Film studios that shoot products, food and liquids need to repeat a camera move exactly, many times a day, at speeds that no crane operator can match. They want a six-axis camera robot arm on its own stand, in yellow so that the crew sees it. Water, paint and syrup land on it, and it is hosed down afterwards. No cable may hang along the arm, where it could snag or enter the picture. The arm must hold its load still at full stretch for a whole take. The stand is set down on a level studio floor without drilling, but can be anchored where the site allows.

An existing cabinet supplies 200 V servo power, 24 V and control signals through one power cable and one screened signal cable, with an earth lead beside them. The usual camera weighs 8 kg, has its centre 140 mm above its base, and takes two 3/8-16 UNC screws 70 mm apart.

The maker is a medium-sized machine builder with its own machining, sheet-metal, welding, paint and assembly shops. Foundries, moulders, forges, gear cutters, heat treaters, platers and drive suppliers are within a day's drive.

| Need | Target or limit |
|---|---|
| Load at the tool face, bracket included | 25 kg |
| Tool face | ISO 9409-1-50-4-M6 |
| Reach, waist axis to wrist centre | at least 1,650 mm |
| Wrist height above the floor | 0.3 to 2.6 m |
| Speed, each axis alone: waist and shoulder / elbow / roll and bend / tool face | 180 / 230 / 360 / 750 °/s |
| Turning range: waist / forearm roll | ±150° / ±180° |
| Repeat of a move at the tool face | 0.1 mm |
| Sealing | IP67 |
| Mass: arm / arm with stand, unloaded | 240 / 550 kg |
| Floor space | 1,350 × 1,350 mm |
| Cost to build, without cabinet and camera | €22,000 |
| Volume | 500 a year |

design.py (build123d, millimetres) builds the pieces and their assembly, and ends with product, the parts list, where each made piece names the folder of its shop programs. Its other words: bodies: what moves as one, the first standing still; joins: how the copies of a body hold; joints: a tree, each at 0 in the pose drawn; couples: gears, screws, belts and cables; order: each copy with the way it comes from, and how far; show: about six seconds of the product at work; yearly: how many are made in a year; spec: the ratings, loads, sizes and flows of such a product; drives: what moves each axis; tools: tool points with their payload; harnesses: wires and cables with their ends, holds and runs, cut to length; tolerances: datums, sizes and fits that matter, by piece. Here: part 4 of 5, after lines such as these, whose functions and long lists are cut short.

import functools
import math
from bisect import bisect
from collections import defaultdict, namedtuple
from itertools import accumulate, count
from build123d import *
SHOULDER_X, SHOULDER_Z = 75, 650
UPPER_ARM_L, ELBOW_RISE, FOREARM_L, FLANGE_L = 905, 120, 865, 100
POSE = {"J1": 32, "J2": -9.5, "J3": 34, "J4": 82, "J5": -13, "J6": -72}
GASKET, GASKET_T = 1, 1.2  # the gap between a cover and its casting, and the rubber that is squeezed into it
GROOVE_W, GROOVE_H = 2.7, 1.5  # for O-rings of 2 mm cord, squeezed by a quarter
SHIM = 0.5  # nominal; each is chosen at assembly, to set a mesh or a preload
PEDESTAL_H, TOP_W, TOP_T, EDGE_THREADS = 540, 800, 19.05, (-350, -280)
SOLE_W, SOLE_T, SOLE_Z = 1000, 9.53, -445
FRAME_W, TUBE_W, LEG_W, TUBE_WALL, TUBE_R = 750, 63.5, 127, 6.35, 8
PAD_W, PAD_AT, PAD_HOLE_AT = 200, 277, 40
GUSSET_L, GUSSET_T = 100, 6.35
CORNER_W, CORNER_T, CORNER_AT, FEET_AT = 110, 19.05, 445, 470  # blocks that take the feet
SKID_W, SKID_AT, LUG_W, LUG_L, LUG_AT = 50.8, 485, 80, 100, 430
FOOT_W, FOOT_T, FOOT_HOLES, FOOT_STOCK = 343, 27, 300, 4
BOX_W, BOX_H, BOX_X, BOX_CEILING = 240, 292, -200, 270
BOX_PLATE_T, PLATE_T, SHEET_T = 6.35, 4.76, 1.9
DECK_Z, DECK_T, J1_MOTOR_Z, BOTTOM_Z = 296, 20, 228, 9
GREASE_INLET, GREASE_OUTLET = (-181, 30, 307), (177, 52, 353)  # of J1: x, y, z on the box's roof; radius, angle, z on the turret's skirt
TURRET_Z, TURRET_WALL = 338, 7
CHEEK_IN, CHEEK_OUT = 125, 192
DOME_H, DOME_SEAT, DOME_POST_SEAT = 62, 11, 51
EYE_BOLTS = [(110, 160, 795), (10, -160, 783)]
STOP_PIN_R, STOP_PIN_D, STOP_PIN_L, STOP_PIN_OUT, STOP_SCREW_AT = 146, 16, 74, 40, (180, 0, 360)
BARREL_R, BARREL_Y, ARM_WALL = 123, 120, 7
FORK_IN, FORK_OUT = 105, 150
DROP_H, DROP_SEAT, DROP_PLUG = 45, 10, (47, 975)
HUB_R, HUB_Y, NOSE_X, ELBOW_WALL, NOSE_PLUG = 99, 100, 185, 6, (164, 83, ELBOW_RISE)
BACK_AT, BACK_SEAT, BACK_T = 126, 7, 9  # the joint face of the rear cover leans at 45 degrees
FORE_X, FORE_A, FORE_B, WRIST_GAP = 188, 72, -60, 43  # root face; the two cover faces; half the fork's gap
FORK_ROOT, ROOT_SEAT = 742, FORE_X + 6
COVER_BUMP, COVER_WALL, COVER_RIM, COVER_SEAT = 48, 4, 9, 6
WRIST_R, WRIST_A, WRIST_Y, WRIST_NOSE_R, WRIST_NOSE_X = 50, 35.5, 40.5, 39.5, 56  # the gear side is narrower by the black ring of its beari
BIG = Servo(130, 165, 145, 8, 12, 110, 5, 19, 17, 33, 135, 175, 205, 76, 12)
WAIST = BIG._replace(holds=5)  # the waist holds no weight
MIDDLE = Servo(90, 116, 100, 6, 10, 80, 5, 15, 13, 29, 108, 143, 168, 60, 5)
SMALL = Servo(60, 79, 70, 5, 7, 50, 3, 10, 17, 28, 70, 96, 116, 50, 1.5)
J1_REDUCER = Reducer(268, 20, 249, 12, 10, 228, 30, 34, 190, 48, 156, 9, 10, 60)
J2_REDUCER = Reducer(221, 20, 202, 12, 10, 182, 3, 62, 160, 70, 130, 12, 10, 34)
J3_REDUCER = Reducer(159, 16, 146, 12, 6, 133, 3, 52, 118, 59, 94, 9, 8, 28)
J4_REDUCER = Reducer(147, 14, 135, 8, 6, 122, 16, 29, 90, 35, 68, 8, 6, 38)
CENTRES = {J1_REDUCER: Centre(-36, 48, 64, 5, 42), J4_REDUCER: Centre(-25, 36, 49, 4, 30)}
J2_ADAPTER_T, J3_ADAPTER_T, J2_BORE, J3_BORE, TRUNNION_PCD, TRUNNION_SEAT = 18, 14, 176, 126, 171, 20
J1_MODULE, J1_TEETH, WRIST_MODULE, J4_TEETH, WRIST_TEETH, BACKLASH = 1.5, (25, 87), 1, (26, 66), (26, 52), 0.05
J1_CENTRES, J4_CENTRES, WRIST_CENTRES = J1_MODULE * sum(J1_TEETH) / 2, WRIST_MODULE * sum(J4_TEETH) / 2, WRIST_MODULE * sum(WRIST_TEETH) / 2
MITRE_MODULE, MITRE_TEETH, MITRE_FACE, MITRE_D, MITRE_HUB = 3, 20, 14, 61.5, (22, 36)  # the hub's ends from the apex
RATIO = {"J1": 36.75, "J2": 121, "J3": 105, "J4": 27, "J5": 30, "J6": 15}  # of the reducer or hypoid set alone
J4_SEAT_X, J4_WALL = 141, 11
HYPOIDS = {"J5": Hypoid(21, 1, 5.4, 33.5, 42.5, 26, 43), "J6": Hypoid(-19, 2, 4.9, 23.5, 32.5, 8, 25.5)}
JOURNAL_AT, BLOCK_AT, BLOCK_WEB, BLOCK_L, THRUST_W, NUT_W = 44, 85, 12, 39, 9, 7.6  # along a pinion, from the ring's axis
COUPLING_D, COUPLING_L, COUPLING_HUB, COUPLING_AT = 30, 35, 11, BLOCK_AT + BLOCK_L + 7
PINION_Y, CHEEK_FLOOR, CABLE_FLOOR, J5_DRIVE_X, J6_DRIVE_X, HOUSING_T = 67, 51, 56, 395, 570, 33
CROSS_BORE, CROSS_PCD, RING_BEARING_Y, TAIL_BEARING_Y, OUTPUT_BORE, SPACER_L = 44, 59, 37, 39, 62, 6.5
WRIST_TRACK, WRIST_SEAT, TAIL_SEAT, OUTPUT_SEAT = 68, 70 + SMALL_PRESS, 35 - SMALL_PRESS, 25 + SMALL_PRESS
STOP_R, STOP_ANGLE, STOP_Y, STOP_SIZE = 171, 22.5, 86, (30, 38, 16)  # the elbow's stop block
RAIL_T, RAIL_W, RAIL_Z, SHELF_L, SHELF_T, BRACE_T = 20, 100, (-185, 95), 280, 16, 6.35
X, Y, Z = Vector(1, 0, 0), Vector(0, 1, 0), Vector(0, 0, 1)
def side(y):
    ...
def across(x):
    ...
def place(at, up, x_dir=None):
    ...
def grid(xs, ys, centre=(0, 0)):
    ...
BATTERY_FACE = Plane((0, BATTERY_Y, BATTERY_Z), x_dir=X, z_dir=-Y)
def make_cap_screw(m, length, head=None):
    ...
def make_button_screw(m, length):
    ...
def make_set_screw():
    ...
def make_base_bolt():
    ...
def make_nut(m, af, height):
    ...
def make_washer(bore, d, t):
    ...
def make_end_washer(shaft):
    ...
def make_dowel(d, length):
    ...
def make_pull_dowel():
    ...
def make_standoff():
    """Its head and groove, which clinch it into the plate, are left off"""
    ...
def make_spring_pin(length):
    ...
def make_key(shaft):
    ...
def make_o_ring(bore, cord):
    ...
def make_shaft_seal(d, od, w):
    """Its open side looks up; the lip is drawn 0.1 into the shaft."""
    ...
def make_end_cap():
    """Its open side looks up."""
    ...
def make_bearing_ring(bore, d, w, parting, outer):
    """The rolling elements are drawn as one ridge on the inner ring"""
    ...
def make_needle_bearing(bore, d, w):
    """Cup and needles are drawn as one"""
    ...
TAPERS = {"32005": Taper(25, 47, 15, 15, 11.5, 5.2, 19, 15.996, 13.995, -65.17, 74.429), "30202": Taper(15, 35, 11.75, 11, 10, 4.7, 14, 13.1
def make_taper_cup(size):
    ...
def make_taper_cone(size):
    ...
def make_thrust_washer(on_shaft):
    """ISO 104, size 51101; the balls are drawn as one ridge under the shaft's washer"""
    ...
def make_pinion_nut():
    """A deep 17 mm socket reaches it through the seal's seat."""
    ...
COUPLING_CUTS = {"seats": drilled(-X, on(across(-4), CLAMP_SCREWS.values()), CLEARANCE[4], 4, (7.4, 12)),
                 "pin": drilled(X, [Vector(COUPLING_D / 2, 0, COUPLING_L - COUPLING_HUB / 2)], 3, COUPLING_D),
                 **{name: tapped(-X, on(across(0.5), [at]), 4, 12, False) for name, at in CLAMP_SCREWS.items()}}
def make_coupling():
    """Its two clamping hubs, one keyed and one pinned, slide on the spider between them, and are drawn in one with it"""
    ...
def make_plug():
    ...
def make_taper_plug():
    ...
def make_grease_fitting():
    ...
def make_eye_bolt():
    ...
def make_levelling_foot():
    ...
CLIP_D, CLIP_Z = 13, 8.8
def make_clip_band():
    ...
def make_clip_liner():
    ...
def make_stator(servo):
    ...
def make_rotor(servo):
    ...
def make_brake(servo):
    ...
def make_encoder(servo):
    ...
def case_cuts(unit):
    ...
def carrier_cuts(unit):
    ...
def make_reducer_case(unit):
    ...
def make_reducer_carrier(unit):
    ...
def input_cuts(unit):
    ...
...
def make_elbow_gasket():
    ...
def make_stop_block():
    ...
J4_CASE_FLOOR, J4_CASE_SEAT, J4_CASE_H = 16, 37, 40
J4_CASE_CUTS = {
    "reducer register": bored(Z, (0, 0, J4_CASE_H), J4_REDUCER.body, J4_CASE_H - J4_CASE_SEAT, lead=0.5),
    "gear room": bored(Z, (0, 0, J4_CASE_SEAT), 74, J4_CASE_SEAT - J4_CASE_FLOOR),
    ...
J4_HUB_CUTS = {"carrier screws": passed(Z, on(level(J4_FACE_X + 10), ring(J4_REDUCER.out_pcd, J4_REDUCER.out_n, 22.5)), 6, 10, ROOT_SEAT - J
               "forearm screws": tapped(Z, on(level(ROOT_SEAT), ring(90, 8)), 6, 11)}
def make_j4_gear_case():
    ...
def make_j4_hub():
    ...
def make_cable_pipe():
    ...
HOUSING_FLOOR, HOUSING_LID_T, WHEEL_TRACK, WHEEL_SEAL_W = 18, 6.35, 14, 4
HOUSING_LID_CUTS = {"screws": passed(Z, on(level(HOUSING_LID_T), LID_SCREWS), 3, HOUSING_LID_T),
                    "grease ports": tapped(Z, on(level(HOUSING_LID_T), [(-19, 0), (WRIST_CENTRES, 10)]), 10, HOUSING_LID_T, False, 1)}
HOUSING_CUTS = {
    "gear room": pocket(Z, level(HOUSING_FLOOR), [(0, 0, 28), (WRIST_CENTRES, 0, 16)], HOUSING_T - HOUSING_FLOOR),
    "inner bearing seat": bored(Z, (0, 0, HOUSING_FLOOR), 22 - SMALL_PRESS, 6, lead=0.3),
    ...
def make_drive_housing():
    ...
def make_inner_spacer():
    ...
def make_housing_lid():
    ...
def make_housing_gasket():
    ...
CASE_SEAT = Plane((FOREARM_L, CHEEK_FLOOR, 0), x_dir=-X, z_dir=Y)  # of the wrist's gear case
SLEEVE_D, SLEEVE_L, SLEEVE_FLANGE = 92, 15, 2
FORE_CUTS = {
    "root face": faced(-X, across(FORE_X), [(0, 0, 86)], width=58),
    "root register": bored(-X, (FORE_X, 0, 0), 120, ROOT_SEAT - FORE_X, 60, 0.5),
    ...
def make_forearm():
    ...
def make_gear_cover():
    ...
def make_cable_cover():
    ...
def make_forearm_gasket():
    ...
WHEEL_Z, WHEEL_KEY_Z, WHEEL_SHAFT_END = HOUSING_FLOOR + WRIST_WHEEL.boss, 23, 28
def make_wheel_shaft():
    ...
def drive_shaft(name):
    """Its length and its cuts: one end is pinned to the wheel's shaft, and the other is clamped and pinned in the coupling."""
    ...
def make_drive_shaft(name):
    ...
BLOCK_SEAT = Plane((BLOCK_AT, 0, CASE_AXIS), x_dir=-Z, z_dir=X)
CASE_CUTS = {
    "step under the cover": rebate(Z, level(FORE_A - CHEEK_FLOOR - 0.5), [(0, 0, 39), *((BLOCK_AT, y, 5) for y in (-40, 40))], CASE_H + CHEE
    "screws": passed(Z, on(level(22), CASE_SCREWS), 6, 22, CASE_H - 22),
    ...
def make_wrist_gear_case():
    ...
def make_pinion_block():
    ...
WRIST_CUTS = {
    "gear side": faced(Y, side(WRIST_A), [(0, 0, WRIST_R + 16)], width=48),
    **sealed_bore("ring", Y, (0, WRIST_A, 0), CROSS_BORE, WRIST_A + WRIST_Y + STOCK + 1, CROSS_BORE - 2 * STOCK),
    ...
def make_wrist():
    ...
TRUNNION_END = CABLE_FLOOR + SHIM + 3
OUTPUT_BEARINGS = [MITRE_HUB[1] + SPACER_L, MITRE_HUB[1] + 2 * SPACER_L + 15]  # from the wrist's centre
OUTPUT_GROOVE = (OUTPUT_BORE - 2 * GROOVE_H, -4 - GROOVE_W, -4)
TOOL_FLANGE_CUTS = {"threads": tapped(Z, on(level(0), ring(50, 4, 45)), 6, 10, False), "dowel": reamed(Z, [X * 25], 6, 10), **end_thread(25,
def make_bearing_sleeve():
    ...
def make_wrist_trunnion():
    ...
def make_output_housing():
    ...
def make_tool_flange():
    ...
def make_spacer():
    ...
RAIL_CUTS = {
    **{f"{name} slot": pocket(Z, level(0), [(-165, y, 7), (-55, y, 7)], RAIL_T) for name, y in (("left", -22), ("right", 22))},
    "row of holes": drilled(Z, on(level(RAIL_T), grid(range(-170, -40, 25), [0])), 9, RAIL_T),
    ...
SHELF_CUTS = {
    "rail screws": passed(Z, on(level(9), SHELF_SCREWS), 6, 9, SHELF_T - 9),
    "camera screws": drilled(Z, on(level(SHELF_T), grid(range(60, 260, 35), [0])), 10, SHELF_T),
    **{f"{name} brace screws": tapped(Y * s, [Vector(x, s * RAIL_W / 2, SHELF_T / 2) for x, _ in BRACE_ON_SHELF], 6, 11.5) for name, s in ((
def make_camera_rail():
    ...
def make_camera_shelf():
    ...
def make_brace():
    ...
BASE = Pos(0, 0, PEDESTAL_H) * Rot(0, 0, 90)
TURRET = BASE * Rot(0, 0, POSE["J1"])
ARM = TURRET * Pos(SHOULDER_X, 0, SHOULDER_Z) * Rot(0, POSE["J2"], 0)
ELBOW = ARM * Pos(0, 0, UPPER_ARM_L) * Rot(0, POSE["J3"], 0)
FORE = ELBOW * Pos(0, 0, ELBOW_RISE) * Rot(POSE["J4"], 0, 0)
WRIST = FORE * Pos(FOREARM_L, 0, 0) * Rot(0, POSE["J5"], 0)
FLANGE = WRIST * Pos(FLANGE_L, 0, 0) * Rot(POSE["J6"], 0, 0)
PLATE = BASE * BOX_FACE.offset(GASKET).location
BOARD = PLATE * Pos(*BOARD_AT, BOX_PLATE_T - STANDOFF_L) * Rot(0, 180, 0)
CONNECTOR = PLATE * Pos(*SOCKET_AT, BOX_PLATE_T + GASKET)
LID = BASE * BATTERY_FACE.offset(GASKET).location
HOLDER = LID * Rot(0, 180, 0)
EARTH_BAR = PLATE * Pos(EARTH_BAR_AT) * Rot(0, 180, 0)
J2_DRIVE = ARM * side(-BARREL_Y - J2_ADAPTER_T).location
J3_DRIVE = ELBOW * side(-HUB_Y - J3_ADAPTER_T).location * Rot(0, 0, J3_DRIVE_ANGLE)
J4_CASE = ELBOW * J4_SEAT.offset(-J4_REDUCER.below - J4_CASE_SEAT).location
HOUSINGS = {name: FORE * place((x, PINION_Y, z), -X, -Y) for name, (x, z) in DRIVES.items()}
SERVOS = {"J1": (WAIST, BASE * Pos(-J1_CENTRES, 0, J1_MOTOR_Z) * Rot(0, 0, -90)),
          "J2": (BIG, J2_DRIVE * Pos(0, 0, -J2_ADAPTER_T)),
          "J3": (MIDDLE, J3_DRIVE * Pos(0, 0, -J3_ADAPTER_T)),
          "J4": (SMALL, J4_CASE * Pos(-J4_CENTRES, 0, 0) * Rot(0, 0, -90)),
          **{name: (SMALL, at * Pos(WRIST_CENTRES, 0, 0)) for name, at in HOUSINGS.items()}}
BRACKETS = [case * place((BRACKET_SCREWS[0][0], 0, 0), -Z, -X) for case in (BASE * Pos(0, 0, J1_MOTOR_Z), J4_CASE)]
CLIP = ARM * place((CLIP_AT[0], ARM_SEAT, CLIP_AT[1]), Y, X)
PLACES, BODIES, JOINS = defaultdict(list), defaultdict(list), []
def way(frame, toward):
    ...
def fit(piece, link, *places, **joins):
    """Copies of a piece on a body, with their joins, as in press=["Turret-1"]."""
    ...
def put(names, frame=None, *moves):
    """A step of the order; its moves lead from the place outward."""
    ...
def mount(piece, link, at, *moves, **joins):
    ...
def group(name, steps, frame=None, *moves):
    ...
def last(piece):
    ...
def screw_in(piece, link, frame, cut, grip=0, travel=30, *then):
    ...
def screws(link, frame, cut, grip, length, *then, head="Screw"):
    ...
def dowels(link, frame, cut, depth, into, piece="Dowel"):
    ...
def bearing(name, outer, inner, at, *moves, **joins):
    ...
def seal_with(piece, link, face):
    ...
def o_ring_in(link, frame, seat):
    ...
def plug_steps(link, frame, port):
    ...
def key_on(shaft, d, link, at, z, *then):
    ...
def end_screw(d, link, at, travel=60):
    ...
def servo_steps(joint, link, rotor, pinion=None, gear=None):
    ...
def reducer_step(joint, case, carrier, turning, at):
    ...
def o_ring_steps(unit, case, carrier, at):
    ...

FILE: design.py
def pedestal_steps():
    f, edge, under, turns = "frame", FRAME_W / 2 - 12, SOLE_Z - SOLE_T, [BASE * Rot(0, 0, a) for a in range(0, 360, 90)]
    steps = [mount("Sole plate", f, BASE * Pos(0, 0, under))]
    sole = last("Sole plate")
    legs = dict(zip(LEGS, fit("Leg", f, *(BASE * Pos(x, y, SOLE_Z) * Rot(0, 0, 0 if y > 0 else 180) for x, y in LEGS), weld=sole)))
    steps.append(put(list(legs.values()), BASE, Z * 50))
    rail_z, rails = -TOP_T - TUBE_W / 2, []
    for s in (1, -1):
        rails += fit("Cross rail", f, BASE * place((s * LEG_X, -CROSS_RAIL.length / 2, rail_z), Y, -X), weld=[legs[s * LEG_X, y] for y in (LEG_Y, -LEG_Y)])
        for x in (-LEG_X, 0):
            rails += fit("Side rail", f, BASE * place((x + TUBE_W / 2, s * LEG_X, rail_z), X, Y), weld=[legs[u, s * LEG_Y] for u in (x, x + LEG_X)])
    steps += [put(rails, BASE, Z * 100)]
    gussets = []
    for s, t in grid((1, -1), (1, -1)):
        leg, inner = [legs[s * LEG_X, t * LEG_Y]], s * (LEG_X - TUBE_W / 2)
        for at, along, up, other in (((inner, t * edge, SOLE_Z), X * -s, Z, sole), ((s * edge, t * (LEG_Y - LEG_W / 2), SOLE_Z), Y * -t, Z, sole),
                                     ((inner, t * edge, -TOP_T - TUBE_W), X * -s, -Z, [rails[(0 if t > 0 else 3) + (2 if s > 0 else 1)]])):
            gussets += fit("Gusset", f, BASE * place(at, along.cross(up), along) * Pos(0, 0, -GUSSET_T / 2), weld=leg + other)
    steps += [put([name], at, (30, 30, 0)) for name, at in zip(gussets, PLACES["Gusset"])]
    return steps + [
        mount("Top plate", f, BASE * Pos(0, 0, -TOP_T), Z * 50, weld=rails),
        put(fit("Top pad", f, *(turn * Pos(PAD_AT, PAD_AT, 0) for turn in turns), weld=last("Top plate")), BASE, Z * 50),
        put(fit("Corner block", f, *(turn * Pos(CORNER_AT, CORNER_AT, under - CORNER_T) for turn in turns), weld=sole), BASE, Z * -50),
        put(fit("Skid", f, *(turn * place((-SKID.length / 2, SKID_AT, under - SKID_W / 2), X, Y) for turn in turns), weld=sole), BASE, Z * -50),
        put([name for turn, block_name in zip(turns, BODIES[f][-8:-4]) for name in
             fit("Anchor lug", f, turn * Pos(SOLE_W / 2, LUG_AT, under - SOLE_T), turn * Pos(LUG_AT, SOLE_W / 2, under - SOLE_T) * Rot(0, 0, 90), weld=[block_name])], BASE, Z * -50),
        put(fit("Lock nut M16", f, *(turn * Pos(FEET_AT, FEET_AT, under - CORNER_T - 8) for turn in turns)), BASE, Z * -50),
        put(fit("Levelling foot", f, *(turn * Pos(FEET_AT, FEET_AT, -PEDESTAL_H) for turn in turns)), BASE, Z * -70)]


def centre_gear_steps(joint, piece, unit, gear, seat, travel, length):
    centre, turning = CENTRES[unit], f"{joint} input"
    return [mount(piece, turning, seat * Pos(0, 0, centre.seat - gear.width), Z * -travel),
            screws(turning, seat, input_cuts(unit)["screws"], gear.width - centre.m - 0.5, length)]


def waist_steps():
    f, seat, case = "frame", BASE * Pos(0, 0, DECK_Z), BASE * Pos(0, 0, J1_MOTOR_Z)
    under, over = o_ring_steps(J1_REDUCER, f, "turret", seat)
    steps = [mount("Base", f, BASE), mount("Stop cover", f, BASE * PIT_FACE.location, Z * 30), screws(f, BASE, BASE_CUTS["pit screws"], SHEET_T, 14, head="Button screw"),
             o_ring_in(f, BASE, BASE_CUTS["reducer O-ring"]), reducer_step("J1", f, "turret", "J1 input", seat),
             screws(f, BASE, BASE_CUTS["reducer screws"], J1_REDUCER.t, 35), over]
    PLACES["J1 reducer carrier"][0] = TURRET * Pos(0, 0, DECK_Z)
    return steps + [
        *group("turret", [mount("Turret", "turret", TURRET),
                          mount("Cable tube", "turret", TURRET * Pos(0, 0, CARRIER_Z), Z * -40, press=last("Turret")),
                          mount("Stop pin", "turret", TURRET * Pos(STOP_PIN_R, 0, TURRET_Z - STOP_PIN_OUT), Z * -40),
                          mount("Set screw", "turret", TURRET * place((STOP_PIN_R + STOP_PIN_GROOVE[0] / 2 + 25, *STOP_SCREW_AT[1:]), X), Z * 50),
                          screw_in("Taper plug", "turret", TURRET, TURRET_CUTS["grease outlet"]),
                          *(mount("Shoulder pad", "turret", TURRET * at, Z * 60, glue=last("Turret")) for at in SHOULDER_PADS)], BASE, Z * 150),
        put(fit("Screw M10x80", "turret", *(TURRET * Pos(0, 0, DECK_Z) * place(p, -Z) for p in carrier_cuts(J1_REDUCER)["screws"].at)), BASE, Z * -380),
        *centre_gear_steps("J1", "Centre gear", J1_REDUCER, CENTRE_GEAR, seat, 280, 16), under,
        *group("gear case", [mount("Gear case", f, case), mount("Shaft seal 40x52", f, case * Pos(0, 0, GEAR_CASE_FLOOR - 7), Z * 50, press=last("Gear case")),
                             o_ring_in(f, case, GEAR_CASE_CUTS["motor O-ring"]), screw_in("Grease fitting", f, case, GEAR_CASE_CUTS["grease inlet"])], BASE, Z * -290),
        mount("Grease fitting", f, BASE * place((*GREASE_INLET[:2], BOX_CEILING), -Z), Z * 30), *plug_steps(f, BASE, BASE_CUTS["grease inlet"]),
        screw_in("Bonded seal", f, case, GEAR_CASE_CUTS["screws"]), screws(f, seat, case_cuts(J1_REDUCER)["gear case"], GEAR_CASE_SEAT + 1, 50),
        *group("J1 servo", servo_steps("J1", f, case * Pos(-J1_CENTRES, 0, 0), "J1 pinion", J1_PINION), BASE, Z * -290),
        *(screws(f, case, GEAR_CASE_CUTS[name], BIG.t, 25) for name in ("inner motor screws", "outer motor screws")),
        mount("Waist bracket", f, BRACKETS[0], Z * 250), screws(f, case, GEAR_CASE_CUTS["bracket screws"], PLATE_T, 12)]

def hinge_steps(joint, link, fork, frame, casting, half, at, unit, t, cuts, length):
    """J2 and J3 are alike: the link is hung on its trunnion between the cheeks, and its drive is slid in from the right."""
    servo, motor = SERVOS[joint]
    adapter_cuts = J2_ADAPTER_CUTS if joint == "J2" else J3_ADAPTER_CUTS
    under, over = o_ring_steps(unit, link, fork, at)
    under["from"] = -under["from"]
    seated = [bearing("Trunnion bearing", link, fork, frame * place((0, half - 22, 0), Y, X), Z * 50, press=[casting]),
              mount("Shaft seal 150x180", link, frame * place((0, half - 0.5, 0), -Y, X), Z * -40, press=[casting]), o_ring_in(link, frame, cuts["adapter O-ring"]),
              dowels(link, frame, cuts["adapter dowel"], 11.5, [casting])]
    drive = [*servo_steps(joint, link, motor), mount(f"O-ring {servo.spigot}x2", link, motor * Pos(0, 0, GROOVE_H / 2), Z * 40),
             mount(f"{joint} adapter", link, at, Z * 60), screws(link, at, adapter_cuts["motor screws"], servo.t, 2 * servo.t + servo.t // 12),
             under, reducer_step(joint, link, fork, f"{joint} rotor", at), screws(link, at, adapter_cuts["reducer screws"], unit.t, 5 * (unit.t // 5) + 10)]
    return seated, [*group(f"{joint} drive", drive, at, Z * 330), screws(link, frame, cuts["reducer screws"], unit.t + t, length), over]


def trunnion_steps(link, frame, cuts):
    seat = cuts["trunnion O-ring"]
    return [o_ring_in(link, frame, seat), mount("Trunnion", link, frame * place(seat.at[0], Y, X), Z * 110),
            screws(link, frame, cuts["trunnion screws"], 8, 16)]


def shoulder_steps():
    casting = mount("Upper arm", "upper arm", ARM)
    seated, drive = hinge_steps("J2", "upper arm", "turret", ARM, "Upper arm-1", BARREL_Y, J2_DRIVE, J2_REDUCER, J2_ADAPTER_T, ARM_CUTS, 55)
    carrier = PLACES["J2 reducer carrier"][0] = TURRET * Pos(SHOULDER_X, 0, SHOULDER_Z) * side(-BARREL_Y - J2_ADAPTER_T).location
    return [*group("upper arm", [casting, *seated], ARM, Z * 320), *trunnion_steps("turret", TURRET, TURRET_CUTS), *drive,
            mount("Hub cap", "turret", TURRET * Pos(SHOULDER_X, 0, SHOULDER_Z) * side(-CHEEK_OUT).location, Z * 50),
            screws("turret", carrier, carrier_cuts(J2_REDUCER)["screws"], 9.5, 25), screws("turret", TURRET, TURRET_CUTS["cap screws"], 12, 25),
            *plug_steps("turret", PLACES["Hub cap"][0], HUB_CAP_CUTS["grease ports"]),
            screw_in("Earth screw", "turret", TURRET, TURRET_CUTS["earth"], 1.6)]


def roll_steps():
    """The J4 reducer goes in at the nose; its gear case and its servo go in, and the servo comes out, under the elbow's cover."""
    e, f, seat, roll, cuts = "elbow", "forearm", ELBOW * J4_SEAT.location, FORE * across(0).location, J4_CASE_CUTS
    under, over = o_ring_steps(J4_REDUCER, e, f, seat)
    steps = group("J4 reducer", [reducer_step("J4", e, f, "J4 input", seat), *centre_gear_steps("J4", "J4 gear", J4_REDUCER, J4_GEAR, seat, 40, 14), under], seat, Z * 100)
    carrier = PLACES["J4 reducer carrier"][0] = roll * Pos(0, 0, J4_SEAT_X) * Rot(0, 0, 22.5)
    rotor = J4_CASE * Pos(-J4_CENTRES, 0, 0) * Rot(0, 0, 180 / J4_TEETH[0])
    return steps + [
        screws(e, ELBOW, ELBOW_CUTS["J4 reducer screws"], J4_REDUCER.t, 25),
        *group("J4 gear case", [mount("J4 gear case", e, J4_CASE), mount("Shaft seal 28x40", e, J4_CASE * Pos(0, 0, J4_CASE_FLOOR - 7), Z * 50, press=last("J4 gear case")),
                                o_ring_in(e, J4_CASE, cuts["motor O-ring"]), *plug_steps(e, J4_CASE, cuts["grease ports"])], ELBOW, X * -10, (-95, -5, -30), (-130, 0, 130)),
        screws(e, seat, case_cuts(J4_REDUCER)["gear case"], J4_CASE_SEAT, 45, (-10, 0, -60), (-60, 0, -150)),
        put(fit("Cable bracket", e, BRACKETS[1]), ELBOW, X * -40, (-120, 0, 120)), screws(e, J4_CASE, cuts["bracket screws"], PLATE_T, 12),
        *group("J4 servo", servo_steps("J4", e, rotor, "Wrist pinion", WRIST_PINION), ELBOW, X * -36, (-10, 0, -6), X * -150),
        screws(e, J4_CASE, cuts["motor screws"], SMALL.t, 16),
        mount("Shaft seal 120x150", e, ELBOW * place((NOSE_X, *J4_AT), -X), Z * -30, press=last("Elbow")), over,
        *group("J4 hub", [mount("J4 hub", f, roll), mount("Cable pipe", f, roll, Z * -30, press=last("J4 hub"))], roll, Z * 120),
        screws(f, carrier, carrier_cuts(J4_REDUCER)["screws"], 10, 20), mount("O-ring 114x2", f, roll * Pos(0, 0, ROOT_SEAT - GROOVE_H / 2), Z * 40)]


def elbow_steps():
    e, arm, stop = "elbow", "upper arm", ELBOW * STOP_SEAT.location
    steps = [
        mount("Elbow", e, ELBOW), *roll_steps(), *plug_steps(e, ELBOW, ELBOW_CUTS["leak test port"]),
        dowels(e, ELBOW, ELBOW_CUTS["stop dowels"], 12, last("Elbow"), "Stop dowel"),
        mount("Stop block", e, stop, Z * 30), screws(e, ELBOW, ELBOW_CUTS["stop screws"], 9.5, 20),
        *(mount("Stop pad", e, stop * place((0, s * STOP_SIZE[1] / 2, STOP_SIZE[2] / 2 + 0.5), Y * s, X), Z * 3, Y * (-s * 30), glue=last("Stop block")) for s in (1, -1))]
    seated, drive = hinge_steps("J3", e, arm, ELBOW, "Elbow-1", HUB_Y, J3_DRIVE, J3_REDUCER, J3_ADAPTER_T, ELBOW_CUTS, 45)
    carrier = PLACES["J3 reducer carrier"][0] = ARM * Pos(0, 0, UPPER_ARM_L) * side(-HUB_Y - J3_ADAPTER_T).location
    return [*group("elbow", steps + seated, ARM, (300, 0, 100)), *trunnion_steps(arm, ARM, ARM_CUTS), *drive, o_ring_in(arm, ARM, ARM_CUTS["plate O-ring"]),
            mount("Hub plate", arm, ARM * Pos(0, 0, UPPER_ARM_L) * side(-FORK_OUT).location, Z * 50),
            screws(arm, carrier, carrier_cuts(J3_REDUCER)["screws"], 6.5, 20), screws(arm, ARM, ARM_CUTS["plate screws"], 9, 25),
            *plug_steps(arm, PLACES["Hub plate"][0], HUB_PLATE_CUTS["grease ports"])]


# The J6 ring's angle in the wrist, at which the mitre gears mesh; with J5 it gives each pinion's angle
CROSS_ANGLE = POSE["J6"] - 90 - 180 / MITRE_TEETH
PINION_ANGLES = {"J5": RATIO["J5"] * POSE["J5"], "J6": RATIO["J6"] * (POSE["J5"] + CROSS_ANGLE)}


def output_steps():
    w, f, nose, face = "wrist", "flange", WRIST * across(WRIST_NOSE_X).location, FLANGE * place((0, 0, 0), X, Z)
    apex, (inner, outer) = face * Pos(0, 0, -FLANGE_L), OUTPUT_BEARINGS
    return [mount("Output housing", w, nose), bearing("Bearing 32005", w, f, apex * place(Z * (inner + 15), -Z), Z * 30, press=last("Output housing")),
            mount("Spacer", f, apex * Pos(0, 0, outer - SPACER_L), Z * 40), bearing("Bearing 32005", w, f, apex * Pos(0, 0, outer), Z * 40, press=last("Output housing")),
            mount("Shaft seal 40x52", w, nose * Pos(0, 0, 32) * Rot(180, 0, 0), Z * -20, press=last("Output housing")),
            # The dowel is pressed in while the bare flange lies on an anvil, so that no bearing takes the force.
            *group("tool flange", [mount("Tool flange", f, face, press=BODIES[f][-3::2]), dowels(f, face, TOOL_FLANGE_CUTS["dowel"], 8, last("Tool flange"))], face, Z * 90),
            mount("Spacer", f, apex * Pos(0, 0, inner - SPACER_L), Z * -40),
            mount("Mitre gear", f, apex, Z * -30), *end_screw(25, f, apex * place(Z * MITRE_HUB[0], -Z)),
            mount(f"O-ring {OUTPUT_GROOVE[0]:.0f}x2", w, nose * Pos(0, 0, sum(OUTPUT_GROOVE[1:]) / 2), Z * -50)]


def journal_steps(hub, frame, floor, seal_at):
    """Bearing, sleeve and seal go onto their hub on the bench, the seal last, in view and over a fitting cone; the sleeve is then pressed into its cheek."""
    f, w, at = "forearm", "wrist", frame * Pos(0, 0, floor)
    steps = [mount(hub, w, frame), mount("Shim 70x76", w, at, Z * -30), bearing("Wrist bearing", f, w, at * Pos(0, 0, -8), Z * -30),
             mount("Bearing sleeve", f, at, Z * -30, press=last("Forearm")), mount("Shaft seal 68x80", f, at * seal_at, way(seal_at, Z * -20), press=last("Bearing sleeve"))]
    JOINS.append([*last(hub), *last("Wrist bearing inner ring"), "press"])
    return steps


def wrist_steps():
    w, r, cross, tail = "wrist", "J6 ring", WRIST * place((0, 0, 0), Y, X), WRIST * side(0).location
    ring_at, gear_at = cross * Rot(0, 0, CROSS_ANGLE), tail * Rot(0, 0, -CROSS_ANGLE)
    # The gear side's seal faces the oil, and the cable side's the weather.
    return [
        *group("wrist trunnion", journal_steps("Wrist trunnion", tail, CABLE_FLOOR, place(Z * (6.5 - SLEEVE_L), -Z)), tail, Z * 50),
        *group("wrist", [mount("Wrist", w, WRIST), *(o_ring_in(w, WRIST, WRIST_CUTS[f"{name} O-ring"]) for name in ("ring", "trunnion"))], WRIST, Y * 5, X * 150),
        screws(w, WRIST, WRIST_CUTS["trunnion screws"], TRUNNION_END - WRIST_Y, 25),
        *group("J5 ring", [*journal_steps("J5 hypoid ring", cross, CHEEK_FLOOR, Pos(0, 0, 0.5 - SLEEVE_L)),
                           bearing("Bearing 32005", w, r, cross * Pos(0, 0, RING_BEARING_Y), Z * 40, press=last("J5 hypoid ring"))], cross, Z * 60),
        screw_in("Bonded seal M4", w, cross, J5_RING_CUTS["screws"]), screws(w, WRIST, WRIST_CUTS["ring screws"], 12, 20),
        put(fit("Mitre gear", r, gear_at), WRIST, Y * (sum(MITRE_HUB) / 2 - 0.5), X * 100),
        *group("J6 ring", [mount("J6 hypoid ring", r, ring_at, press=last("Bearing 32005 inner ring")), mount("Shim 25x35", r, ring_at * Pos(0, 0, RING_BACK), Z * -110)], cross, Z * 130),
        mount("Shim 15x21", r, gear_at * Pos(0, 0, MITRE_HUB[1]), Z * 40), bearing("Bearing 30202", w, r, tail * Pos(0, 0, TAIL_BEARING_Y), Z * 40, press=last("Wrist trunnion")),
        *end_screw(15, r, gear_at * Pos(0, 0, 0.5 - STEM_END)), mount("End cap", w, tail * place(Z * TRUNNION_END, -Z), Z * -20, press=last("Wrist trunnion")),
        *group("wrist output", output_steps(), WRIST, X * 70), screws(w, WRIST, WRIST_CUTS["nose screws"], 12, 20)]


def thrust_bearing(turning, at, travel):
    return put(fit("Thrust bearing housing washer", "forearm", at) + fit("Thrust bearing shaft washer", turning, at), at, Z * travel)


def wrist_case_steps():
    f, seat = "forearm", FORE * CASE_SEAT.location
    at = seat * BLOCK_SEAT.location
    steps = [mount("Pinion block", f, at)]
    for joint, pair in HYPOIDS.items():
        turning, axis = f"{joint} pinion", FORE * place((FOREARM_L, PINION_Y, pair.offset), -X, -Y)
        steps += [mount("Bearing HK1210", f, axis * Pos(0, 0, BLOCK_AT + 1), Z * 50, press=last("Pinion block")),
                  *group(turning, [mount(f"{joint} hypoid pinion", turning, axis * Rot(0, 0, PINION_ANGLES[joint])),
                                   mount("Shim 12x20", turning, axis * Pos(0, 0, BLOCK_AT - THRUST_W - SHIM), Z * 70),
                                   thrust_bearing(turning, axis * place(Z * BLOCK_AT, -Z), -70)], axis, Z * -60),
                  thrust_bearing(turning, axis * Pos(0, 0, BLOCK_AT + BLOCK_WEB), 50), mount("Pinion nut", turning, axis * Pos(0, 0, NUT_AT), Z * 40),
                  mount("Shaft seal 10x26", f, axis * place(Z * (BLOCK_AT + BLOCK_L), -Z), Z * -30, press=last("Pinion block")),
                  key_on(last(f"{joint} hypoid pinion"), 10, turning, axis, PINION_KEY_AT, Z * 20)]
    case = [mount("Wrist gear case", f, seat), dowels(f, seat, CASE_CUTS["block dowels"], 8, last("Wrist gear case")),
            put(fit("Bearing HK2012", f, *(at * Pos(0, pair.offset, JOURNAL_AT + 0.5 - BLOCK_AT) for pair in HYPOIDS.values()), press=last("Wrist gear case")), at, Z * 50),
            *group("pinion block", steps, at, Z * 90), screws(f, seat, CASE_CUTS["block screws"], BLOCK_L, 50), o_ring_in(f, seat, CASE_CUTS["ring O-ring"])]
    return [dowels(f, FORE, FORE_CUTS["case dowels"], 7.5, last("Forearm")), *group("wrist gear case", case, seat, Z * 60),
            screws(f, FORE, FORE_CUTS["case screws"], 22, 30), *plug_steps(f, seat, CASE_CUTS["oil ports"])]


def wrist_drive_steps(joint):
    """Each drive is lowered behind its place, slid forward until its coupling is on the pinion, and dowelled from the cable side.
    For a change of servo the dowels are drawn by their threads, and the drive comes out whole."""
    f, at, turning, length = "forearm", HOUSINGS[joint], f"{joint} pinion", drive_shaft(joint)[0]
    rotor, shaft = at * Pos(WRIST_CENTRES, 0, 0) * Rot(0, 0, 180 / WRIST_TEETH[0]), at * place(Z * -4, -Z, X)
    coupling, lid = shaft * place(Z * (length + COUPLING_L - COUPLING_HUB), -Z, X), at * Pos(0, 0, HOUSING_T + GASKET)
    steps = [mount("Drive housing", f, at), bearing("Bearing 7900", f, turning, at * Pos(0, 0, WHEEL_SEAL_W), Z * -30, press=last("Drive housing")),
             mount("Inner spacer", turning, at * Pos(0, 0, WHEEL_SEAL_W + 6), Z * 40),
             bearing("Bearing 7900", f, turning, at * Pos(0, 0, HOUSING_FLOOR - 6), Z * 40, press=last("Drive housing")),
             mount("Wheel shaft", turning, at, Z * -50, press=BODIES[turning][-3::2]), key_on(last("Wheel shaft"), 10, turning, at, WHEEL_KEY_Z, X * 30),
             mount("Shaft seal 14x22", f, at, Z * -40, press=last("Drive housing")),
             mount("Wrist wheel", turning, at * Pos(0, 0, WHEEL_Z), Z * 40), *end_screw(10, turning, at * Pos(0, 0, WHEEL_Z + WRIST_WHEEL.width)),
             mount("O-ring 46x2", f, at * Pos(WRIST_CENTRES, 0, SMALL.nose + GROOVE_H / 2), Z * -30),
             *group(f"{joint} servo", servo_steps(joint, f, rotor, "Wrist pinion", WRIST_PINION), at, Z * -70), screws(f, at, HOUSING_CUTS["motor screws"], SMALL.t, 16),
             seal_with("Housing gasket", f, at * Pos(0, 0, HOUSING_T)), mount("Housing lid", f, lid, Z * 20), screws(f, at, HOUSING_CUTS["lid screws"], GASKET + HOUSING_LID_T, 14),
             *plug_steps(f, lid, HOUSING_LID_CUTS["grease ports"]),
             mount(f"{joint} drive shaft", turning, shaft, Z * 30), mount("Spring pin", turning, shaft * place(Z * 10, X), Z * -30, press=last(f"{joint} drive shaft")),
             mount("Coupling", turning, coupling, Z * -20, clamp=last(f"{joint} drive shaft") + last(f"{joint} hypoid pinion")),
             mount("Coupling pin", turning, shaft * place(Z * (length - COUPLING_HUB / 2), X), Z * -40, press=last("Coupling")),
             screws(turning, coupling, COUPLING_CUTS["shaft"], 4.5, 14)]
    return [*group(f"{joint} drive", steps, FORE, X * -(COUPLING_HUB + 2), Y * 110),
            put(fit("Pull dowel", f, *(at * place(p - X * 7, X) for p in HOUSING_CUTS["dowels"].at), press=last("Forearm")), FORE, Y * -40),
            screws(f, at, HOUSING_CUTS["foot screws"], 10, 20), screws(turning, coupling, COUPLING_CUTS["pinion"], 4.5, 14)]


def forearm_steps():
    f = "forearm"
    casting, gear_case = mount("Forearm", f, FORE), wrist_case_steps()
    steps = [casting, *wrist_steps(), *gear_case, *wrist_drive_steps("J6"), *wrist_drive_steps("J5"),
             screw_in("Tool socket", f, FORE, FORE_CUTS["tool socket"]), screw_in("Air fitting", f, FORE, FORE_CUTS["air outlets"]), *plug_steps(f, FORE, FORE_CUTS["plug"])]
    return [*group("forearm", steps, FORE, X * 40), screws(f, FORE * across(0).location, J4_HUB_CUTS["forearm screws"], 11, 20, Z * 20, X * -140),
            put(fit("Clip band", "upper arm", CLIP) + fit("Clip liner", "upper arm", CLIP * place((0, 0, CLIP_Z), Y)), CLIP, Z * 60),
            screws("upper arm", ARM, ARM_CUTS["clip screw"], 1.8, 10)]


def connector_plate_steps():
    f, cuts = "frame", CONNECTOR_PLATE_CUTS
    return [mount("Connector plate", f, PLATE),
            put(fit("Standoff", f, *(PLATE * place(p, -Z) for p in cuts["standoffs"].at), press=last("Connector plate")), PLATE, Z * 20),
            seal_with("Socket gasket", f, CONNECTOR * Pos(0, 0, -GASKET)),
            put(fit("Socket housing", f, CONNECTOR) + fit("Socket insert", f, CONNECTOR * Pos(0, 0, -8)), PLATE, Z * 30), screws(f, PLATE, cuts["socket screws"], GASKET + 4, 10),
            screw_in("Air fitting", f, PLATE, cuts["air inlets"]), mount("Encoder board", f, BOARD, Z * 30),
            put(fit("Button screw M3x6", f, *(BOARD * Pos(x, y, 1.6) for x, y in BOARD_HOLES)), BOARD, Z * 20),
            mount("Earth bar", f, EARTH_BAR, Z * 30), screws(f, PLATE, cuts["earth bar"], 9, 14), screw_in("Earth screw", f, PLATE, cuts["earth"], 1.6)]


def battery_steps():
    """The cells come out on their lid, and are changed while the controller feeds the encoders."""
    f = "frame"
    steps = [mount("Battery lid", f, LID), mount("Cell holder", f, HOLDER, Z * 30), screws(f, LID, BATTERY_LID_CUTS["holder screws"], 2, 6, head="Button screw"),
             put(fit("Cell", f, *(HOLDER * Pos(0, y, 15) * Rot(0, 90 + 180 * k, 0) * Pos(0, 0, -CELL_L / 2) for k, (_, y) in enumerate(CELLS)), snap=last("Cell holder")), HOLDER, Z * 40)]
    return [seal_with("Battery gasket", f, BASE * BATTERY_FACE.location), *group("battery", steps, LID, Z * 50),
            screws(f, BASE, BASE_CUTS["battery screws"], GASKET + PLATE_T, 16, head="Button screw")]


def cover_steps():
    f, dome_at, hatch, back = "frame", TURRET * Pos(0, CHEEK_OUT + GASKET, 0), ARM * HATCH_FACE.location, ELBOW * BACK.location
    bottom, flipped = BASE * place((0, 0, BOTTOM_Z), -Z, X), side((GASKET_T - GASKET) / 2).location
    steps = [seal_with("Bottom gasket", f, bottom), mount("Bottom plate", f, bottom * Pos(0, 0, GASKET), Z * 30),
             screws(f, BASE, BASE_CUTS["bottom screws"], GASKET + PLATE_T, 14, head="Button screw"),
             mount("Turret gasket", "turret", dome_at * flipped, Z * -60), mount("Turret cover", "turret", dome_at, Y * 80),
             screws("turret", TURRET, TURRET_CUTS["cover screws"], GASKET + DOME_SEAT, 25), screws("turret", TURRET, TURRET_CUTS["post screw"], GASKET + DOME_POST_SEAT, 65),
             *plug_steps("turret", dome_at, DOME_CUTS["plug"]),
             put(fit("Eye bolt", "turret", *(TURRET * Pos(at) * Rot(0, 0, 90) for at in EYE_BOLTS)), TURRET, Z * 30),
             seal_with("Hatch gasket", "upper arm", hatch), mount("Hatch", "upper arm", hatch * Pos(0, 0, GASKET), Z * 30),
             screws("upper arm", ARM, ARM_CUTS["hatch screws"], GASKET + PLATE_T, 16, head="Button screw"),
             seal_with("Elbow gasket", "elbow", back), mount("Elbow cover", "elbow", back * Pos(0, 0, GASKET), Z * 80),
             screws("elbow", ELBOW, ELBOW_CUTS["cover screws"], GASKET + BACK_SEAT, 16)]
    for name, turn in (("left", 0), ("right", 180)):
        at = ARM * Rot(0, 0, turn) * Pos(0, FORK_OUT + GASKET, 0)
        steps += [mount("Arm gasket", "upper arm", at * flipped, Z * -60), mount("Arm cover", "upper arm", at, Y * 70),
                  screws("upper arm", ARM, ARM_CUTS[f"{name} cover screws"], GASKET + DROP_SEAT, 25), *plug_steps("upper arm", at, DROP_CUTS["plug"])]
    for name, at in (("gear", FORE * Pos(0, FORE_A + GASKET, 0)), ("cable", FORE * Pos(0, FORE_B - GASKET, 0) * Rot(180, 0, 0))):
        steps += [mount("Forearm gasket", "forearm", at * flipped, Z * -60), mount(f"{name.title()} cover", "forearm", at, Y * 60),
                  screws("forearm", FORE, FORE_CUTS[f"{name} cover screws"], GASKET + COVER_SEAT, 16, X * 300)]
    return steps


def camera_steps():
    f, face, shelf = "flange", FLANGE * place((0, 0, 0), X, Z), FLANGE * Pos(0, 0, RAIL_Z[1])
    steps = [mount("Camera rail", f, face, Z * 30), screws(f, face, TOOL_FLANGE_CUTS["threads"], 11, 20),
             mount("Camera shelf", f, shelf, Z * 30), screws(f, face, RAIL_CUTS["shelf screws"], 9, 20)]
    for name, y, out in (("left", RAIL_W / 2 + BRACE_T, -30), ("right", -RAIL_W / 2, 30)):
        steps += [mount("Brace", f, FLANGE * side(y).location, Z * out), screws(f, face, RAIL_CUTS[f"{name} brace screws"], BRACE_T, 16),
                  screws(f, shelf, SHELF_CUTS[f"{name} brace screws"], BRACE_T, 16)]
    camera = [*fit("Camera", f, FLANGE), *fit("Lens", f, FLANGE * LENS_MOUNT), *fit("Camera battery", f, FLANGE), *fit("Viewfinder", f, FLANGE),
              *fit("Lens rod", f, *(FLANGE * place((20, y, 165), X) for y in (-30, 30)))]
    return steps + [put(camera, FLANGE, Z * 60), screw_in("Camera screw", f, FLANGE, CAMERA_CUTS["screws"], SHELF_T, 60)]


def assembly_order():
    f, seat = "frame", FOOT_T - 2
    pedestal = group("pedestal", pedestal_steps())
    robot = [*waist_steps(), *shoulder_steps(), *elbow_steps(), *forearm_steps(), seal_with("Box gasket", f, BASE * BOX_FACE.location),
             *group("connector plate", connector_plate_steps(), PLATE, Z * 60), screws(f, BASE, BASE_CUTS["box screws"], GASKET + BOX_PLATE_T, 16, head="Button screw"),
             *battery_steps(), *cover_steps()]
    return [*pedestal, *group("robot", robot, BASE, Z * 100),
            *(mount("Base bolt", f, BASE * place((x, y, -TOP_T), -Z, X), Z * 200, X * math.copysign(500, x)) for x, y in BASE_BOLTS),
            *(mount(piece, f, BASE * Pos(x, y, z), Z * 130) for x, y in BASE_BOLTS for piece, z in (("Washer M16", seat), ("Nut M16", seat + 3))),
            mount("Hood", f, CONNECTOR * Pos(0, 0, 29), Z * 40), *camera_steps()]


def copies(name, shape):
    return [at * shape for at in PLACES[name]]


ORDER = assembly_order()

if __name__ == "__main__":
    assembly = Compound(children=[
        *copies("Sole plate", make_sole_plate()),  # Sole plate
        *copies("Leg", make_tube(LEG)),  # Leg
        *copies("Cross rail", make_tube(CROSS_RAIL)),  # Cross rail
        *copies("Side rail", make_tube(SIDE_RAIL)),  # Side rail
        *copies("Gusset", make_gusset()),  # Gusset
        *copies("Top plate", make_top_plate()),  # Top plate
        *copies("Top pad", make_top_pad()),  # Top pad
        *copies("Corner block", make_corner_block()),  # Corner block
        *copies("Skid", make_tube(SKID)),  # Skid
        *copies("Anchor lug", make_anchor_lug()),  # Anchor lug
        *copies("Lock nut M16", make_nut(16, 24, 8)),  # Lock nut M16
        *copies("Levelling foot", make_levelling_foot()),  # Levelling foot
        *copies("Base", make_base()),  # Base
        *copies("Stop pad", make_stop_pad()),  # Stop pad
        *copies("J1 reducer case", make_reducer_case(J1_REDUCER)),  # J1 reducer case
        *copies("J1 reducer carrier", make_reducer_carrier(J1_REDUCER)),  # J1 reducer carrier
        *copies("J1 reducer input gear", make_reducer_input(J1_REDUCER)),  # J1 reducer input gear
        *copies("Turret", make_turret()),  # Turret
        *copies("Cable tube", make_cable_tube()),  # Cable tube
        *copies("Stop pin", make_stop_pin()),  # Stop pin
        *copies("Set screw", make_set_screw()),  # Set screw
        *copies("Stop cover", make_stop_cover()),  # Stop cover
        *copies("Taper plug", make_taper_plug()),  # Taper plug
        *copies("Shoulder pad", make_shoulder_pad()),  # Shoulder pad
        *copies("Centre gear", make_gear(CENTRE_GEAR)),  # Centre gear
        *copies("Gear case", make_gear_case()),  # Gear case
        *copies("Shaft seal 40x52", make_shaft_seal(40, 52, 7)),  # Shaft seal 40x52
        *copies("Grease fitting", make_grease_fitting()),  # Grease fitting
        *copies("Bonded seal", make_washer(6.7, 11, 1)),  # Bonded seal
        *copies("Waist servo stator", make_stator(WAIST)),  # Waist servo stator
        *copies("Waist servo brake", make_brake(WAIST)),  # Waist servo brake
        *copies("Waist servo encoder", make_encoder(WAIST)),  # Waist servo encoder
        *copies("Waist servo rotor", make_rotor(WAIST)),  # Waist servo rotor
        *copies("Large servo stator", make_stator(BIG)),  # Large servo stator
        *copies("Large servo brake", make_brake(BIG)),  # Large servo brake
        *copies("Large servo encoder", make_encoder(BIG)),  # Large servo encoder
        *copies("Large servo rotor", make_rotor(BIG)),  # Large servo rotor
        *copies("J1 pinion", make_gear(J1_PINION)),  # J1 pinion
        *copies("Waist bracket", make_bracket("Waist bracket")),  # Waist bracket
        *copies("Cable bracket", make_bracket("Cable bracket")),  # Cable bracket
        *copies("Upper arm", make_upper_arm()),  # Upper arm
        *copies("Trunnion bearing outer ring", make_bearing_ring(150, 176, 13, 163, True)),  # Trunnion bearing outer ring
        *copies("Trunnion bearing inner ring", make_bearing_ring(150, 176, 13, 163, False)),  # Trunnion bearing inner ring
        *copies("Shaft seal 150x180", make_shaft_seal(150, 180, 8)),  # Shaft seal 150x180
        *copies("J2 adapter", make_j2_adapter()),  # J2 adapter
        *copies("J2 reducer case", make_reducer_case(J2_REDUCER)),  # J2 reducer case
        *copies("J2 reducer carrier", make_reducer_carrier(J2_REDUCER)),  # J2 reducer carrier
        *copies("J2 reducer input gear", make_reducer_input(J2_REDUCER, BIG)),  # J2 reducer input gear
        *copies("Hub cap", make_hub_cap()),  # Hub cap
        *copies("Sealing ring", make_washer(10.2, 14, 1)),  # Sealing ring
        *copies("Plug", make_plug()),  # Plug
        *copies("Trunnion", make_trunnion()),  # Trunnion
        *copies("Earth screw", make_cap_screw(5, 8)),  # Earth screw

        *copies("Elbow", make_elbow()),  # Elbow
        *copies("Dowel", make_dowel(6, 16)),  # Dowel
        *copies("J4 reducer case", make_reducer_case(J4_REDUCER)),  # J4 reducer case
        *copies("J4 reducer carrier", make_reducer_carrier(J4_REDUCER)),  # J4 reducer carrier
        *copies("J4 reducer input gear", make_reducer_input(J4_REDUCER)),  # J4 reducer input gear
        *copies("J4 gear", make_gear(J4_GEAR)),  # J4 gear
        *copies("J4 gear case", make_j4_gear_case()),  # J4 gear case
        *copies("Shaft seal 28x40", make_shaft_seal(28, 40, 7)),  # Shaft seal 28x40
        *copies("J4 hub", make_j4_hub()),  # J4 hub
        *copies("Bearing 7900 outer ring", make_bearing_ring(10, 22, 6, 15, True)),  # Bearing 7900 outer ring
        *copies("Bearing 7900 inner ring", make_bearing_ring(10, 22, 6, 15, False)),  # Bearing 7900 inner ring
        *copies("Inner spacer", make_inner_spacer()),  # Inner spacer
        *copies("Wrist wheel", make_gear(WRIST_WHEEL)),  # Wrist wheel
        *copies("Small servo stator", make_stator(SMALL)),  # Small servo stator
        *copies("Small servo brake", make_brake(SMALL)),  # Small servo brake
        *copies("Small servo encoder", make_encoder(SMALL)),  # Small servo encoder
        *copies("Small servo rotor", make_rotor(SMALL)),  # Small servo rotor
        *copies("Wrist pinion", make_gear(WRIST_PINION)),  # Wrist pinion
        *copies("Housing lid", make_housing_lid()),  # Housing lid
        *copies("Shaft seal 120x150", make_shaft_seal(120, 150, 12)),  # Shaft seal 120x150
        *copies("Cable pipe", make_cable_pipe()),  # Cable pipe
        *copies("Stop dowel", make_dowel(8, 20)),  # Stop dowel
        *copies("Stop block", make_stop_block()),  # Stop block
        *copies("Medium servo stator", make_stator(MIDDLE)),  # Medium servo stator
        *copies("Medium servo brake", make_brake(MIDDLE)),  # Medium servo brake
        *copies("Medium servo encoder", make_encoder(MIDDLE)),  # Medium servo encoder
        *copies("Medium servo rotor", make_rotor(MIDDLE)),  # Medium servo rotor
        *copies("J3 adapter", make_j3_adapter()),  # J3 adapter
        *copies("J3 reducer case", make_reducer_case(J3_REDUCER)),  # J3 reducer case
        *copies("J3 reducer carrier", make_reducer_carrier(J3_REDUCER)),  # J3 reducer carrier
        *copies("J3 reducer input gear", make_reducer_input(J3_REDUCER, MIDDLE)),  # J3 reducer input gear
        *copies("Hub plate", make_hub_plate()),  # Hub plate
        *copies("Forearm", make_forearm()),  # Forearm
        *copies("Wrist", make_wrist()),  # Wrist
        *copies("Bearing sleeve", make_bearing_sleeve()),  # Bearing sleeve
        *copies("Shaft seal 68x80", make_shaft_seal(WRIST_TRACK, 80, 5)),  # Shaft seal 68x80
        *copies("Wrist bearing outer ring", make_bearing_ring(70, 86, 8, 78, True)),  # Wrist bearing outer ring
        *copies("Wrist bearing inner ring", make_bearing_ring(70, 86, 8, 78, False)),  # Wrist bearing inner ring
        *copies("Bearing 32005 outer ring", make_taper_cup(TAPERS["32005"])),  # Bearing 32005 outer ring
        *copies("Bearing 32005 inner ring", make_taper_cone(TAPERS["32005"])),  # Bearing 32005 inner ring
        *copies("Bearing 30202 outer ring", make_taper_cup(TAPERS["30202"])),  # Bearing 30202 outer ring
        *copies("Bearing 30202 inner ring", make_taper_cone(TAPERS["30202"])),  # Bearing 30202 inner ring
        *copies("Shim 70x76", make_washer(70.1, 76, SHIM)),  # Shim 70x76
        *copies("Shim 25x35", make_washer(25.1, 35, SHIM)),  # Shim 25x35
        *copies("Shim 15x21", make_washer(15.1, 21, TAIL_SHIM)),  # Shim 15x21
        *copies("Bonded seal M4", make_washer(4.5, 7, 1)),  # Bonded seal M4
        *copies("End cap", make_end_cap()),  # End cap
        *copies("J5 hypoid ring", make_j5_ring()),  # J5 hypoid ring
        *copies("J6 hypoid ring", make_j6_ring()),  # J6 hypoid ring
        *copies("Mitre gear", make_mitre_gear()),  # Mitre gear
        *copies("Wrist trunnion", make_wrist_trunnion()),  # Wrist trunnion
        *copies("Output housing", make_output_housing()),  # Output housing
        *copies("Tool flange", make_tool_flange()),  # Tool flange
        *copies("Spacer", make_spacer()),  # Spacer
        *copies("Pinion block", make_pinion_block()),  # Pinion block
        *copies("Wrist gear case", make_wrist_gear_case()),  # Wrist gear case
        *copies("Bearing HK2012", make_needle_bearing(20, 26, 12)),  # Bearing HK2012
        *copies("Bearing HK1210", make_needle_bearing(12, 16, 10)),  # Bearing HK1210
        *copies("Thrust bearing housing washer", make_thrust_washer(False)),  # Thrust bearing housing washer
        *copies("Thrust bearing shaft washer", make_thrust_washer(True)),  # Thrust bearing shaft washer
        *copies("Shim 12x20", make_washer(12.1, 20, SHIM)),  # Shim 12x20
        *copies("Pinion nut", make_pinion_nut()),  # Pinion nut
        *copies("Shaft seal 10x26", make_shaft_seal(10, 26, 7)),  # Shaft seal 10x26
        *copies("Coupling", make_coupling()),  # Coupling
        *copies("J6 hypoid pinion", make_hypoid_pinion("J6")),  # J6 hypoid pinion
        *copies("J6 drive shaft", make_drive_shaft("J6")),  # J6 drive shaft
        *copies("Drive housing", make_drive_housing()),  # Drive housing
        *copies("Wheel shaft", make_wheel_shaft()),  # Wheel shaft
        *copies("Shaft seal 14x22", make_shaft_seal(WHEEL_TRACK, 22, WHEEL_SEAL_W)),  # Shaft seal 14x22
        *copies("Housing gasket", make_housing_gasket()),  # Housing gasket
        *copies("Spring pin", make_spring_pin(14)),  # Spring pin
        *copies("Coupling pin", make_spring_pin(28)),  # Coupling pin
        *copies("Pull dowel", make_pull_dowel()),  # Pull dowel
        *copies("J5 hypoid pinion", make_hypoid_pinion("J5")),  # J5 hypoid pinion
        *copies("J5 drive shaft", make_drive_shaft("J5")),  # J5 drive shaft
        *copies("Tool socket", make_tool_socket()),  # Tool socket
        *copies("Air fitting", make_air_fitting()),  # Air fitting
        *copies("Clip band", make_clip_band()),  # Clip band
        *copies("Clip liner", make_clip_liner()),  # Clip liner
        *copies("Box gasket", make_box_gasket()),  # Box gasket
        *copies("Connector plate", make_connector_plate()),  # Connector plate
        *copies("Standoff", make_standoff()),  # Standoff
        *copies("Socket gasket", make_socket_gasket()),  # Socket gasket
        *copies("Socket housing", make_socket_housing()),  # Socket housing
        *copies("Socket insert", make_socket_insert()),  # Socket insert
        *copies("Encoder board", make_encoder_board()),  # Encoder board
        *copies("Earth bar", make_earth_bar()),  # Earth bar
        *copies("Battery gasket", make_battery_gasket()),  # Battery gasket
        *copies("Battery lid", make_battery_lid()),  # Battery lid
        *copies("Cell holder", make_cell_holder()),  # Cell holder
        *copies("Cell", make_cell()),  # Cell
        *copies("Bottom gasket", make_bottom_gasket()),  # Bottom gasket
        *copies("Bottom plate", make_bottom_plate()),  # Bottom plate
        *copies("Turret gasket", make_turret_gasket()),  # Turret gasket
        *copies("Turret cover", make_turret_cover()),  # Turret cover
        *copies("Eye bolt", make_eye_bolt()),  # Eye bolt
        *copies("Hatch gasket", make_hatch_gasket()),  # Hatch gasket
        *copies("Hatch", make_hatch()),  # Hatch
        *copies("Elbow gasket", make_elbow_gasket()),  # Elbow gasket
        *copies("Elbow cover", make_elbow_cover()),  # Elbow cover
        *copies("Arm gasket", make_arm_gasket()),  # Arm gasket
        *copies("Arm cover", make_arm_cover()),  # Arm cover
        *copies("Forearm gasket", make_forearm_gasket()),  # Forearm gasket
        *copies("Gear cover", make_gear_cover()),  # Gear cover
        *copies("Cable cover", make_cable_cover()),  # Cable cover
        *copies("Base bolt", make_base_bolt()),  # Base bolt
        *copies("Washer M16", make_washer(17, 30, 3)),  # Washer M16
        *copies("Nut M16", make_nut(16, 24, 14.8)),  # Nut M16
        *copies("Hood", make_hood()),  # Hood
        *copies("Camera rail", make_camera_rail()),  # Camera rail
        *copies("Camera shelf", make_camera_shelf()),  # Camera shelf
        *copies("Brace", make_brace()),  # Brace
        *copies("Camera", make_camera()),  # Camera
        *copies("Lens", make_lens()),  # Lens
        *copies("Camera battery", make_camera_battery()),  # Camera battery
        *copies("Viewfinder", make_viewfinder()),  # Viewfinder
        *copies("Lens rod", make_lens_rod()),  # Lens rod
        *copies("Camera screw", make_cap_screw(CAMERA_SCREW[0], CAMERA_SCREW[2], (14.3, 7.94))),  # Camera screw
        *copies("Button screw M3x6", make_button_screw(3, 6)),  # Button screw M3x6
        *copies("Screw M3x14", make_cap_screw(3, 14)),  # Screw M3x14
        *copies("Button screw M4x8", make_button_screw(4, 8)),  # Button screw M4x8
        *copies("Button screw M5x14", make_button_screw(5, 14)),  # Button screw M5x14
        *copies("Button screw M5x16", make_button_screw(5, 16)),  # Button screw M5x16
        *copies("Button screw M6x12", make_button_screw(6, 12)),  # Button screw M6x12
        *copies("Button screw M8x16", make_button_screw(8, 16)),  # Button screw M8x16
        *copies("End washer M4", make_end_washer(10)),  # End washer M4
        *copies("End washer M6", make_end_washer(15)),  # End washer M6
        *copies("End washer M8", make_end_washer(19)),  # End washer M8
        *copies("Key 3x8", make_key(10)),  # Key 3x8
        *copies("Key 5x14", make_key(15)),  # Key 5x14
        *copies("Key 6x14", make_key(19)),  # Key 6x14
        *copies("O-ring 44x2", make_o_ring(44, 2)),  # O-ring 44x2
        *copies("O-ring 46x2", make_o_ring(46, 2)),  # O-ring 46x2
        *copies("O-ring 48x2", make_o_ring(48, 2)),  # O-ring 48x2
        *copies("O-ring 50x2", make_o_ring(50, 2)),  # O-ring 50x2
        *copies("O-ring 59x2", make_o_ring(59, 2)),  # O-ring 59x2
        *copies("O-ring 74x2", make_o_ring(74, 2)),  # O-ring 74x2
        *copies("O-ring 80x2", make_o_ring(80, 2)),  # O-ring 80x2
        *copies("O-ring 86x2", make_o_ring(86, 2)),  # O-ring 86x2
        *copies("O-ring 94x2", make_o_ring(94, 2)),  # O-ring 94x2
        *copies("O-ring 110x2", make_o_ring(110, 2)),  # O-ring 110x2
        *copies("O-ring 114x2", make_o_ring(114, 2)),  # O-ring 114x2
        *copies("O-ring 125x2", make_o_ring(125, 2)),  # O-ring 125x2
        *copies("O-ring 126x2", make_o_ring(126, 2)),  # O-ring 126x2
        *copies("O-ring 156x2", make_o_ring(156, 2)),  # O-ring 156x2
        *copies("O-ring 164x2", make_o_ring(164, 2)),  # O-ring 164x2
        *copies("O-ring 174x2", make_o_ring(174, 2)),  # O-ring 174x2
        *copies("O-ring 176x2", make_o_ring(176, 2)),  # O-ring 176x2
        *copies("O-ring 182x2", make_o_ring(182, 2)),  # O-ring 182x2
        *copies("O-ring 220x2", make_o_ring(220, 2)),  # O-ring 220x2
        *copies("O-ring 228x2", make_o_ring(228, 2)),  # O-ring 228x2
        *copies("Screw M4x10", make_cap_screw(4, 10)),  # Screw M4x10
        *copies("Screw M4x14", make_cap_screw(4, 14)),  # Screw M4x14
        *copies("Screw M4x16", make_cap_screw(4, 16)),  # Screw M4x16
        *copies("Screw M4x20", make_cap_screw(4, 20)),  # Screw M4x20
        *copies("Screw M4x25", make_cap_screw(4, 25)),  # Screw M4x25
        *copies("Screw M5x10", make_cap_screw(5, 10)),  # Screw M5x10
        *copies("Screw M5x12", make_cap_screw(5, 12)),  # Screw M5x12
        *copies("Screw M5x16", make_cap_screw(5, 16)),  # Screw M5x16
        *copies("Screw M5x20", make_cap_screw(5, 20)),  # Screw M5x20
        *copies("Screw M5x25", make_cap_screw(5, 25)),  # Screw M5x25
        *copies("Screw M5x30", make_cap_screw(5, 30)),  # Screw M5x30
        *copies("Screw M5x45", make_cap_screw(5, 45)),  # Screw M5x45
        *copies("Screw M5x50", make_cap_screw(5, 50)),  # Screw M5x50
        *copies("Screw M6x16", make_cap_screw(6, 16)),  # Screw M6x16
        *copies("Screw M6x20", make_cap_screw(6, 20)),  # Screw M6x20
        *copies("Screw M6x25", make_cap_screw(6, 25)),  # Screw M6x25
        *copies("Screw M6x30", make_cap_screw(6, 30)),  # Screw M6x30
        *copies("Screw M6x45", make_cap_screw(6, 45)),  # Screw M6x45
        *copies("Screw M6x50", make_cap_screw(6, 50)),  # Screw M6x50
        *copies("Screw M6x65", make_cap_screw(6, 65)),  # Screw M6x65
